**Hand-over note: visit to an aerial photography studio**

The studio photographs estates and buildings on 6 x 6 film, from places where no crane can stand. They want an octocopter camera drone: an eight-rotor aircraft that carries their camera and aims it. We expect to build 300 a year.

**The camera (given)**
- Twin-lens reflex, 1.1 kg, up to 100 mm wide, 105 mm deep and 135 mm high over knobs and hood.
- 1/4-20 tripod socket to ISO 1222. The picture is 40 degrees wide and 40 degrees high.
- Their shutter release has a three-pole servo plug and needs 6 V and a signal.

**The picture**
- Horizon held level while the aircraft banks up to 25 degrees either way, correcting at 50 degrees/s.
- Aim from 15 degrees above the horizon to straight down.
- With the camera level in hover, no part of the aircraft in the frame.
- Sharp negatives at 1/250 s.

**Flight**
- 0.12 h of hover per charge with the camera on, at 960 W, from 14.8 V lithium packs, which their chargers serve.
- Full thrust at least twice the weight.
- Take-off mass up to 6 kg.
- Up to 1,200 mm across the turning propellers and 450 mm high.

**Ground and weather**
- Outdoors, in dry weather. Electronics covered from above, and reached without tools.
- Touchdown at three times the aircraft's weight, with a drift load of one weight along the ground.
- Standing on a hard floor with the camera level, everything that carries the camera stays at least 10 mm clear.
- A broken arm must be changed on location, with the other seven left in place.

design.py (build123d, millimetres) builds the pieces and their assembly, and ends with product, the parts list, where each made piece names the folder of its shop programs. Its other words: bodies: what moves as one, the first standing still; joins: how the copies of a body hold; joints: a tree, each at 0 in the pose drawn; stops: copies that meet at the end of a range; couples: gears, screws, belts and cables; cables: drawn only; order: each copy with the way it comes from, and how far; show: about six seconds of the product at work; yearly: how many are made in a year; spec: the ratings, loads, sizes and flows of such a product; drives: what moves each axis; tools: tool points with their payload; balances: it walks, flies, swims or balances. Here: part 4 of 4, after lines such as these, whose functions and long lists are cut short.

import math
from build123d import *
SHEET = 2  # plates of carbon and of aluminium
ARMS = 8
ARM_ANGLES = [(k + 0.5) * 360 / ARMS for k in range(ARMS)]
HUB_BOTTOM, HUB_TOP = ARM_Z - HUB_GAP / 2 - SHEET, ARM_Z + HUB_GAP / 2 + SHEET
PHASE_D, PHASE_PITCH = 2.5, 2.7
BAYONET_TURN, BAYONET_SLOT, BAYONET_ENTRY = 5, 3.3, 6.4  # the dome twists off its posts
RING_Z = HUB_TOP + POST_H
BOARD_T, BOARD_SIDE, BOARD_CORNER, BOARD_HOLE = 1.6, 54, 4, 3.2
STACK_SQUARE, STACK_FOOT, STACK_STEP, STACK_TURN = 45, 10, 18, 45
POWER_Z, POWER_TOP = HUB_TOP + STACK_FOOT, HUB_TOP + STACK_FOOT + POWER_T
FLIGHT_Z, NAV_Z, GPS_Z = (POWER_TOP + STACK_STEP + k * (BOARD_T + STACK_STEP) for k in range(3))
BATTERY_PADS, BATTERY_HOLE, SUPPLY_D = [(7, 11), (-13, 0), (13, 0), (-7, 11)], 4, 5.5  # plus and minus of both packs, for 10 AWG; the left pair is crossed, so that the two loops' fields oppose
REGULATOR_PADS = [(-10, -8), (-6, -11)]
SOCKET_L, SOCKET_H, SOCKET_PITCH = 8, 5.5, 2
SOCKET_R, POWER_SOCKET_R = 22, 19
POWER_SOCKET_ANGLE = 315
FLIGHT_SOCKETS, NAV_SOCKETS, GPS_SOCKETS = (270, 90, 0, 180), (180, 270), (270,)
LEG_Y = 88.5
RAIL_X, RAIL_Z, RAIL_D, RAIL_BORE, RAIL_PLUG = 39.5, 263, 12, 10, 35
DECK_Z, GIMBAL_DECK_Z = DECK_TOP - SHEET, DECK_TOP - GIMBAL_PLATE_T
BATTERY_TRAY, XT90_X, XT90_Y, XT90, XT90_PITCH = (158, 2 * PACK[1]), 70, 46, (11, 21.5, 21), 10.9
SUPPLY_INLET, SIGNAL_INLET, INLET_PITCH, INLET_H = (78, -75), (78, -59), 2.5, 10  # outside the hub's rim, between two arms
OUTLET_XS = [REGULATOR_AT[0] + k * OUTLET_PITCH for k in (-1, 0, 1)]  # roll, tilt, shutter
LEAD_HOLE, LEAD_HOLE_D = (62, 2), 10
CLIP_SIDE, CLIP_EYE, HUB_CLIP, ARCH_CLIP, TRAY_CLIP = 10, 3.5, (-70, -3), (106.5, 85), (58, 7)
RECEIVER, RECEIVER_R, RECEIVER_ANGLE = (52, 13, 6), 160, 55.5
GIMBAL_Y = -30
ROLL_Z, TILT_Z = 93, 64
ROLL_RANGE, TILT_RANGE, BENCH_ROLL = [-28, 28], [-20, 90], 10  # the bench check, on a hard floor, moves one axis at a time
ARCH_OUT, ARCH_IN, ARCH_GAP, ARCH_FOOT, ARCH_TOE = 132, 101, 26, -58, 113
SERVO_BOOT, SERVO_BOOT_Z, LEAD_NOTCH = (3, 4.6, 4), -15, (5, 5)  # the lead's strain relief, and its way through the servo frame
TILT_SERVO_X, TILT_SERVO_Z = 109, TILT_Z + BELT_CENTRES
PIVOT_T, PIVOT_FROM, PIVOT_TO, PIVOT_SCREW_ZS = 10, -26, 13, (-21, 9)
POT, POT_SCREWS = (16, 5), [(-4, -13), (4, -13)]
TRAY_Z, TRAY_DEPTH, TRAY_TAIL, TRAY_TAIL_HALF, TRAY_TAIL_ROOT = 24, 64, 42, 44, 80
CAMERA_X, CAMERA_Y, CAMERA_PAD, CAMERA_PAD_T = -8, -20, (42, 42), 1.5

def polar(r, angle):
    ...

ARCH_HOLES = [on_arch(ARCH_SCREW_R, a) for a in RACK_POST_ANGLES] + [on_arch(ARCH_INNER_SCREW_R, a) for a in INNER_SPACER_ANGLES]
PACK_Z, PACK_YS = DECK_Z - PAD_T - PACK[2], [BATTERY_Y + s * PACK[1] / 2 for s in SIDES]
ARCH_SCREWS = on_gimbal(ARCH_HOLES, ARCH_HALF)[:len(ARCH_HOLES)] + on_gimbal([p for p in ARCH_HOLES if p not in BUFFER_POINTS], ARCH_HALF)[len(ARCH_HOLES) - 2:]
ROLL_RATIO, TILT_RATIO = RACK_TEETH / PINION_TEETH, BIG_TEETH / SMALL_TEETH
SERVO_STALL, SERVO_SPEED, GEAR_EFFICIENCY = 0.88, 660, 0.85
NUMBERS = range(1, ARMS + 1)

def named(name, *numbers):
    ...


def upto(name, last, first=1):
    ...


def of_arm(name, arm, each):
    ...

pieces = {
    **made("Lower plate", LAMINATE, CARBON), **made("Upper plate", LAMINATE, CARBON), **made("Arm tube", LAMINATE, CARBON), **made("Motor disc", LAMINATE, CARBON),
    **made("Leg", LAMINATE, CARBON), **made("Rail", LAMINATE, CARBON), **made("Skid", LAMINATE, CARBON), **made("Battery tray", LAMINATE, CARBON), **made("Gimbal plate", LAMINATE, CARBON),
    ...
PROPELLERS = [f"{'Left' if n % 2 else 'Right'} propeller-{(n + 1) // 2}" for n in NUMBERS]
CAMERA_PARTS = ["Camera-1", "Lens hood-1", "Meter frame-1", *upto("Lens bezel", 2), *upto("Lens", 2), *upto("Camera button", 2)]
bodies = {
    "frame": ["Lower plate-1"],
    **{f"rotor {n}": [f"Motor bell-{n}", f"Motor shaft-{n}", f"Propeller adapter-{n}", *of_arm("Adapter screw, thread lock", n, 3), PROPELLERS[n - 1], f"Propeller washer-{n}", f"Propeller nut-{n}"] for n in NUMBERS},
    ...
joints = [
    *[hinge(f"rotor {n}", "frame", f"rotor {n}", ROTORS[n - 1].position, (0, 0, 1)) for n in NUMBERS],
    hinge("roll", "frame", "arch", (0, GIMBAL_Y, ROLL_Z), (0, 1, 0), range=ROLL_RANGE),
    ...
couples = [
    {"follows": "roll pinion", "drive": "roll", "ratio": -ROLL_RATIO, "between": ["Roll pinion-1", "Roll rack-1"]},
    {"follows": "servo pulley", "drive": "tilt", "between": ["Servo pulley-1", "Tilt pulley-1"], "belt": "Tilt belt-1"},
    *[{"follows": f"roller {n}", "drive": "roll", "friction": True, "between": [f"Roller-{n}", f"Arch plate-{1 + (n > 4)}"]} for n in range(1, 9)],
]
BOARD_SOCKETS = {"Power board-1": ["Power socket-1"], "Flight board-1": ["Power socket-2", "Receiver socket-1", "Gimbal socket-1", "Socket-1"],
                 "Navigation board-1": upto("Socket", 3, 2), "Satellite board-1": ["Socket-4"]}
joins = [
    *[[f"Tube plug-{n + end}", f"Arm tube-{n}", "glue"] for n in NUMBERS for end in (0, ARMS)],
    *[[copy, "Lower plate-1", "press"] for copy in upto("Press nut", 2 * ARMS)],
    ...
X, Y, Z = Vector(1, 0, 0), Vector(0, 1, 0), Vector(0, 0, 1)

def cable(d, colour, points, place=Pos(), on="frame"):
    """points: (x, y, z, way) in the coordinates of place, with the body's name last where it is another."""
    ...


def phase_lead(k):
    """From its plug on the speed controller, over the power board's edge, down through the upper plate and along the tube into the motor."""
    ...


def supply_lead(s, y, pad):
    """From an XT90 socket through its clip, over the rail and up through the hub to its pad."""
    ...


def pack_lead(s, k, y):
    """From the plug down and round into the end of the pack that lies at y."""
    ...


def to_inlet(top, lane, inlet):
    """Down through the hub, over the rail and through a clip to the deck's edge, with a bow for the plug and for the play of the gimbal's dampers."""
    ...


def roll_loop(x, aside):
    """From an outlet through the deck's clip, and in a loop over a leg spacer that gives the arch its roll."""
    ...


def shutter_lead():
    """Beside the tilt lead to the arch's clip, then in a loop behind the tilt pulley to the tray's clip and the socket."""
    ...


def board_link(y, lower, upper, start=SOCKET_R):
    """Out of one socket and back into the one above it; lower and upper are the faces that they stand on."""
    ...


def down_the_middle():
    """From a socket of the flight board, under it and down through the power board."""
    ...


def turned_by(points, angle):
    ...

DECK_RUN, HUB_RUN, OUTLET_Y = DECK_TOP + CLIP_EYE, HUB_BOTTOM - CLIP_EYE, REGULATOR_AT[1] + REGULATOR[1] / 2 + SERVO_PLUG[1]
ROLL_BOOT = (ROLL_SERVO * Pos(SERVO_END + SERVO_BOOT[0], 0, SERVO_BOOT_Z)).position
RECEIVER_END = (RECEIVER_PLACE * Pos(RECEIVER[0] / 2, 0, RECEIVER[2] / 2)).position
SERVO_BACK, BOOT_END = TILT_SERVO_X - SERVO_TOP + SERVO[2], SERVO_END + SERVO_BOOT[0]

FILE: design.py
# Rails:
#   14.8 V, 65 A in hover, 160 A at full throttle and 200 A for seconds: two packs in parallel, each through its XT90 plug (the isolator) and 10 AWG silicone leads to the power board.
#   As on all such aircraft the packs are bare cells and there is no main fuse, whose opening would stop the rotors in the air: the leads are clipped and pass rubber edges only,
#   6 V, 5 A: the servo regulator, fed from the power board through a fuse, two 20 AWG leads and a two-pole plug. All its plugs are at the deck's edge, and are pushed home last.
#   5 V, 0.5 A: the flight board's converter, fed through the six-pole power link; for the receiver, the buzzer and the two upper boards, each of which makes its own 3.3 V.
# Rotor motors 1 to 8: each has a 30 A speed controller, soldered to the power board and its I2C bus, and three 16 AWG phase leads with bullet plugs; their speed is read from back EMF.
#   Every second motor has two plugs swapped at its controller, and turns the other way.
# Roll servo: a three-core lead from the regulator; its potentiometer is inside it.
# Tilt servo: a three-core lead from the regulator, clipped to the deck and looped over a leg spacer for the roll; a three-core lead to the potentiometer on the tilt axle.
# Roll, tilt and shutter signals come from the flight board by a five-core lead. From the third outlet a three-core lead crosses both gimbal axes to the shutter socket on the tray,
#   which powers and fires the release that goes with the user's camera.
# Gyros, accelerometers and barometer are on the flight board, the compass and the satellite receiver on the top board; ribbons link both to the navigation board,
#   which takes what is left of the motors' field off the compass by the currents that the speed controllers report.
# The stop is the radio's motor cut: the receiver's three-core lead goes to the flight board. There are no brakes or fans.
# A lead of several cores is drawn as one cord, and a ribbon as four
POLES = [(1, "#b3261e"), (-1, "black")]
PACK_POLES = [(s, s * k, colour) for k, colour in POLES for s in (1, -1)]  # the left socket is turned end for end
cables = [
    *[cable(PHASE_D, colour, phase_lead(k), Rot(0, 0, a)) for a in ARM_ANGLES for k, colour in ((-1, "#b3261e"), (0, "#e3c21a"), (1, "black"))],
    *[cable(SUPPLY_D, colour, supply_lead(s, XT90_Y + k * XT90_PITCH / 2, pad)) for (s, k, colour), pad in zip(PACK_POLES, BATTERY_PADS)],
    *[cable(SUPPLY_D, colour, pack_lead(s, k, PACK_YS[s < 0])) for s, k, colour in PACK_POLES],
    *[cable(1.8, colour, [(*pad, POWER_Z, -Z), *to_inlet(pad, (k - 1) // 2, (SUPPLY_INLET[0], SUPPLY_INLET[1] + k * INLET_PITCH / 2))]) for pad, (k, colour) in zip(REGULATOR_PADS, POLES)],
    *[cable(1.4, colour, board_link(k * SOCKET_PITCH, POWER_TOP, FLIGHT_Z + BOARD_T, POWER_SOCKET_R), Rot(0, 0, POWER_SOCKET_ANGLE)) for k, colour in zip((-1.5, -0.5, 0.5, 1.5), ("#b3261e", "black", "white", "white"))],
    *[cable(1.9, "#9a9ea6", board_link(k * SOCKET_PITCH, lower + BOARD_T, upper + BOARD_T), Rot(0, 0, STACK_TURN + a)) for a, lower, upper in ((NAV_SOCKETS[0], FLIGHT_Z, NAV_Z), (NAV_SOCKETS[1], NAV_Z, GPS_Z)) for k in (-1.5, -0.5, 0.5, 1.5)],
    cable(2, "#d9793a", turned_by(down_the_middle(), STACK_TURN + FLIGHT_SOCKETS[2]) + to_inlet(polar(2.5, STACK_TURN + FLIGHT_SOCKETS[2]), 1, SIGNAL_INLET)),
    cable(2, "#b3261e", turned_by(down_the_middle(), STACK_TURN + FLIGHT_SOCKETS[1]) + [
        (-2, HUB_CLIP[1], HUB_BOTTOM + 1, -Z), (-12, HUB_CLIP[1], RAIL_Z + 9, -X), (-RAIL_X - 5, HUB_CLIP[1], RAIL_Z + 9, -X), *[(HUB_CLIP[0] + s * 4, HUB_CLIP[1], HUB_RUN, -X) for s in (1, -1)],
        (-92, 30, DECK_Z, Vector(-0.5, 4, -3)), (-98, LEG_Y - 8, 208, Vector(-1, 1, -2)), (*RECEIVER_END, Vector(*polar(-1, RECEIVER_ANGLE)).rotate(Axis.X, 90))]),
    cable(2, "#d9793a", [(OUTLET_XS[0], OUTLET_Y, DECK_RUN, Y), (LEAD_HOLE[0], LEAD_HOLE[1] - 6, DECK_RUN, Y), (LEAD_HOLE[0], LEAD_HOLE[1] + 1, DECK_RUN - 7, -Z), (*(ROLL_BOOT + 14 * X), -X), (*ROLL_BOOT, -X)]),
    cable(2, "#d9793a", [*roll_loop(OUTLET_XS[1], 0), (146, -4, 122, Vector(-0.5, -3, -2), "arch"), (SERVO_BACK + 12, GIMBAL_Y + 6, 107, Vector(-2, -2, -1), "arch"), (SERVO_BACK, GIMBAL_Y, 104, -X, "arch")]),
    cable(2, "black", shutter_lead()),
    cable(1.6, "#8a4a2a", [(ARCH_IN + PIVOT_T + POT[1], GIMBAL_Y, TILT_Z + 6.5, X), (TILT_SERVO_X - SERVO_BOOT_Z, GIMBAL_Y, TILT_Z + 14.5, Z), (TILT_SERVO_X - SERVO_BOOT_Z, GIMBAL_Y, TILT_SERVO_Z - BOOT_END, Z)], on="arch"),
]


def put(copies, way=None, travel=40):
    copies = [copies] if isinstance(copies, str) else list(copies)
    return {"put": copies, **({"from": list(way), "travel": travel} if way else {})}


def laid(copies, how):
    return {"put": list(copies), "in_place": how}


def group(name, *steps):
    return {"group": name, "steps": list(steps)}


def from_both_ends(name, last, first=1, travel=30):
    """The first half of the copies from the front, the rest from behind."""
    middle = (first + last) // 2
    return [put(upto(name, middle, first), -Y, travel), put(upto(name, last, middle + 1), Y, travel)]


def arm_steps(n):
    out = Vector(polar(1, ARM_ANGLES[n - 1]))
    return [
        group(f"disc {n}", put(f"Motor disc-{n}"), put(of_arm("Mount screw", n, 2), Z, 35)),
        group(f"motor {n}", put([f"Motor {part}-{n}" for part in ("base", "stator", "bell", "shaft")] + of_arm("Motor bearing", n, 2)), put(f"@disc {n}", -Z, 10), put(of_arm("Motor screw, thread lock", n, 4), -Z, 40)),
        group(f"arm {n}", put(f"Arm tube-{n}"), put(f"Tube plug-{n}", -out, 55), put(f"Tube plug-{n + ARMS}", out, 55), put(f"Upper saddle-{n}", Z, 15), put(f"@motor {n}", Z, 35), put(f"Lower saddle-{n}", -Z, 20),
              put(of_arm("Mount nut", n, 2), -Z, 12), laid([f"Lead sleeve-{n}"], "threaded")),
    ]


def pivot_steps(n):
    inward = X if n == 1 else -X
    sensor = [put(["Tilt potentiometer-1", "Potentiometer rotor-1"], X, 12), put(upto("Potentiometer screw, thread lock", 2), X, 15), put("Tilt buffer-1", -X, 10), put("Stop screw, thread lock-1", -X, 20)]
    return group(f"pivot {n}", put(f"Pivot block-{n}"), put([f"Tilt bearing outer ring-{n}", f"Tilt bearing inner ring-{n}"], inward, 10),
                 put("@keyed axle" if n == 2 else "Tilt axle-1", inward, 25), *(sensor if n == 2 else []))


def axle_group(n):
    """An axle with its rear roller and bush."""
    return group(f"axle {n}", put(f"Roller axle-{n}"), put([f"Roller-{n + 4}", f"Roller inner ring-{n + 4}"], Y, 12), put(f"Roller bush-{n + 4}", Y, 10))


order = [
    *[step for n in NUMBERS for step in arm_steps(n)],
    group("upper plate", put("Upper plate-1"), put(["Upper edging-1", *upto("Wire grommet", ARMS)], Z, 10), put(upto("Stack foot", 4) + upto("Dome post", ARMS), Z, 10),
          put(upto("Stack screw, locking patch", 4) + upto("Dome screw, locking patch", ARMS), -Z, 15)),
    # The hub is built on a flat jig, with a rest under each motor mount that keeps the arms level until the screws are tight.
    # One arm is changed without it: dome off, three bullet plugs out, its four screws slack from above; the pips set the new arm's length and keep its motor upright.
    group("rotor frame", put("Lower plate-1"), put(upto("Press nut", 2 * ARMS), -Z, 5), put("Hub edging-1", Z, 10), put(upto("Root clamp", ARMS) + upto("Arm clamp", ARMS), Z, 15), *[put(f"@arm {n}", Z, 25) for n in NUMBERS],
          put(upto("Root clamp", 2 * ARMS, ARMS + 1) + upto("Arm clamp", 2 * ARMS, ARMS + 1), Z, 15), put("@upper plate", Z, 15),
          put(upto("Root screw, locking patch", 2 * ARMS), Z, 30), put(upto("Clamp screw", 2 * ARMS), Z, 35), put(upto("Clamp nut", 2 * ARMS), -Z, 12),
          put(["Cable clip-1", "Loom clip-1", *upto("Supply clip", 2)], -Z, 10)),
    group("keyed axle", put("Tilt axle-2"), put("Axle dowel-1", -X, 10)),
    group("rack", put("Roll rack-1"), put(named("Rack post", 1, 3, 5, 7), Y, 20), put(named("Rack post", 2, 4, 6, 8), -Y, 20)),
    *[axle_group(n) for n in range(1, 5)],
    group("carriage", put("Carriage plate-2"), *[step for n in range(1, 5) for step in (put(f"@axle {n}", -Y, 10), put(f"Roller screw, thread lock-{n + 4}", Y, 15))]),
    pivot_steps(1), pivot_steps(2),
    group("tilt servo", put("Servo frame-1"), put(["Tilt servo-1", "Tilt servo output-1"], -X, 25), put(upto("Tilt servo screw, thread lock", 4), -X, 15), put("Servo pulley-1", -X, 10), put("Servo pulley screw, thread lock-1", -X, 25)),
    group("roll servo", put(["Roll servo-1", "Roll servo output-1"]), put("Roll pinion-1", -Y, 10), put("Pinion screw, thread lock-1", -Y, 25)),
    *[group(f"hanger {n}", put(f"Hanger-{n}"), put(grommet, -Y, 12)) for n, grommet in enumerate(upto("Gimbal damper", 4) + upto("Rail grommet", 4), 1)],
    group("gimbal plate", put("Gimbal plate-1"), put("Lead grommet-1", Z, 10), put("@hanger 3", Z, 10), put("@hanger 4", Z, 10), put(upto("Damper screw, locking patch", 8, 5), -Z, 15)),
    group("tray", put("Camera tray-1"), put(["Camera pad-1", "Cable clip-3", "Shutter socket-1"], Z, 10)),
    *[group(f"rail {n}", put(f"Rail-{n}"), put(f"Rail plug-{n}", -Y), put(f"Rail plug-{n + 2}", Y)) for n in (1, 2)],
    group("battery tray", put("Battery tray-1"), put(upto("Battery socket", 2), Z, 15), put(upto("Socket screw", 4), Z, 15), put(upto("Socket nut", 4), -Z, 12)),
    group("front leg", put("Leg-1"), put(upto("Skid grommet", 2), -Y, 10)),
    group("rear leg", put("Leg-2"), put(upto("Skid grommet", 4, 3), Y, 10), put("Receiver-1", -Y, 10), put("Receiver cover-1", -Y, 15), laid(["Receiver strap-1"], "tied")),
    group("power board", put("Power board-1"), put(upto("Speed controller", ARMS), Z, 10), put(BOARD_SOCKETS["Power board-1"], Z, 10)),
    group("flight board", put("Flight board-1"), put(BOARD_SOCKETS["Flight board-1"], Z, 10)),
    group("navigation board", put("Navigation board-1"), put(BOARD_SOCKETS["Navigation board-1"], Z, 10)),
    group("satellite board", put("Satellite board-1"), put([*BOARD_SOCKETS["Satellite board-1"], "Patch antenna-1"], Z, 10)),
    group("dome", put("Dome ring-1"), put("Dome-1", Z, 10)),

    put("Arch plate-2"), put("@rack", -Y, 10), put(upto("Arch spacer", 3), -Y, 10), put("@pivot 1", -Y, 10), put("@pivot 2", -Y, 10), put("@tilt servo", -Y, 10), put("Arch plate-1", -Y, 10),
    put(upto("Arch screw, thread lock", len(ARCH_HOLES)), -Y, 15), put(upto("Arch screw, thread lock", len(ARCH_SCREWS), len(ARCH_HOLES) + 1), Y, 15),
    put(upto("Roll buffer", 2), Y, 10), put(upto("Buffer screw, thread lock", 2), Y, 20), *from_both_ends("Pivot screw, thread lock", 8),
    # The tilt belt is endless: it is slipped over both pulleys with the servo slid down
    put("Tilt pulley-1", -X, 15), laid(["Tilt belt-1"], "wound"), *from_both_ends("Frame washer", 4), *from_both_ends("Frame screw, thread lock", 4),
    put("Cheek-1", X, 10), put("Cheek-2", -X, 10), put("Washer-15", X, 10), put(upto("Washer", 18, 16), -X, 10),
    put("Cheek screw, thread lock-1", X, 15), put([*upto("Cheek screw, thread lock", 3, 2), "Axle screw, thread lock-1"], -X, 25),
    put("@tray", -Z, 10), put("Tray bar-1", -Z, 10), put(upto("Tray screw, thread lock", 4), Z, 15), put(upto("Tray nut", 2), -Z, 10),
    put("@carriage", Y, 45), *[put([f"Roller-{n}", f"Roller inner ring-{n}"], -Y, 12) for n in range(1, 5)], put(upto("Roller bush", 4), -Y, 10), put("Carriage plate-1", -Y, 10), put(upto("Roller screw, thread lock", 4), -Y, 15),
    put(upto("Carriage block", 2), Z, 20), *from_both_ends("Carriage screw, thread lock", 4), put("@roll servo", Z, 25), put(upto("Roll servo screw", 4), Y, 25), put(upto("Roll servo nut", 4), -Y, 7),
    put("@gimbal plate", Z, 10), put(upto("Deck screw, thread lock", 4), Z, 15), put(["Servo regulator-1", "Loom clip-2"], Z, 10), put("Cable clip-2", Y, 10),

    put("@rail 1", -Y, 160), put("@rail 2", -Y, 160), put("@hanger 5", Y, 75), put("@hanger 6", Y, 75), put("Gear bracket-1", -Y), put("Bracket tie-1", Z, 30), put("Gear bracket-2", Y),
    put("@hanger 7", Y, 25), put("@hanger 8", Y, 25), *from_both_ends("Washer", 14, 13), *from_both_ends("Tie screw, thread lock", 2),
    put(named("Rail set screw, thread lock", 1, 3), -X, 10), put(named("Rail set screw, thread lock", 2, 4), X, 10),
    put(upto("Rail sleeve", 4, 3), -Y, 30), put("@hanger 1", -Y, 20), put("@hanger 2", -Y, 20), put(upto("Damper screw, locking patch", 4), -Z, 15), put(upto("Rail sleeve", 2), -Y, 10),
    put("@battery tray", Y, 80), put(upto("Hanger screw, locking patch", 8), -Z, 15), put("Battery pad-1", -Z, 10),
    put("@front leg", -Y, 20), put(upto("Washer", 6), -Y, 10), put(upto("Leg screw, thread lock", 6, 5), -Y, 15), put(upto("Leg spacer", 4), Y, 30), put(upto("Leg screw, thread lock", 4), -Y, 15),
    put("@rear leg", Y, 20), put(upto("Washer", 12, 7), Y, 10), put(upto("Leg screw, thread lock", 12, 7), Y, 15), put(upto("Skid", 2), -Y, 290), *from_both_ends("Skid cap", 4),

    put("@rotor frame", Z, 20), put(upto("Gear screw, thread lock", 4), Z, 35),
    put("@power board", Z, 15), put(upto("Bullet plug", 3 * ARMS), Z, 10), put(upto("Board damper", 4), Z, 15), put("@flight board", Z, 15), put(upto("Stack post", 4), Z, 15), put("@navigation board", Z, 15), put(upto("Stack post", 8, 5), Z, 15),
    put("@satellite board", Z, 15), put(upto("Stack nut, locking varnish", 4), Z, 10), {**put("@dome", Z, 90), "turn": {"at": [0, 0, RING_Z], "axis": [0, 0, 1], "angle": -BAYONET_TURN}},
    put(upto("Propeller adapter", ARMS), Z, 10), put(upto("Adapter screw, thread lock", 3 * ARMS), Z, 30), put(PROPELLERS, Z, 30), put(upto("Propeller washer", ARMS), Z, 25), put(upto("Propeller nut", ARMS), Z, 20),
    put(CAMERA_PARTS, -Y, 150), put("Camera screw-1", -Z, 12),
    *[{"put": [pack], "path": [[0, 0, -24], [0, 130, 0]]} for pack in upto("Battery", 2)], laid(upto("Battery strap", 2), "tied"), put(upto("Battery plug", 2), -Z, 12),
]


def servo_drive(joint, ratio):
    """A servo holds a third of its stall torque for long."""
    peak = SERVO_STALL * ratio * GEAR_EFFICIENCY
    return {"joint": joint, "by": [f"{joint.title()} servo-1", f"{joint.title()} servo output-1"], "rated": round(peak / 3, 1), "peak": round(peak, 1), "speed": round(SERVO_SPEED / ratio)}


product = {
    "name": "Octocopter camera drone",
    "yearly": 300,
    "pieces": pieces,
    "bodies": bodies,
    "joins": joins,
    "joints": joints,
    "stops": [{"joint": "tilt", "at": end, "between": ["Tilt pulley-1", "Tilt buffer-1"]} for end in TILT_RANGE],
    "couples": couples,
    "drives": [
        *[{"joint": f"rotor {n}", "by": [f"Motor stator-{n}", f"Motor bell-{n}"], "rated": 0.17, "peak": 0.3, "speed": 57000} for n in NUMBERS],
        servo_drive("roll", ROLL_RATIO),
        servo_drive("tilt", TILT_RATIO),
    ],
    "tools": [{"on": "Camera tray-1", "at": [CAMERA_X, CAMERA_Y, TRAY_Z + SHEET], "payload_kg": 1.1}],
    "balances": True,  # it flies; at rest it stands on its skids
    "cables": cables,
    "order": order,
    "show": [{"move": {**{f"rotor {n}": (-1) ** n * 1080 * k for n in NUMBERS}, "roll": roll, "tilt": tilt}, "seconds": 1.3, "steady": True}
             for k, (roll, tilt) in enumerate([(BENCH_ROLL, 0), (-BENCH_ROLL, 0), (0, 0), (0, 85), (0, 0)], 1)],
    "spec": {"grams": 5000, "volts": 14.8, "watts": 960, "run_hours": 0.12, "use": "outdoor"},
}
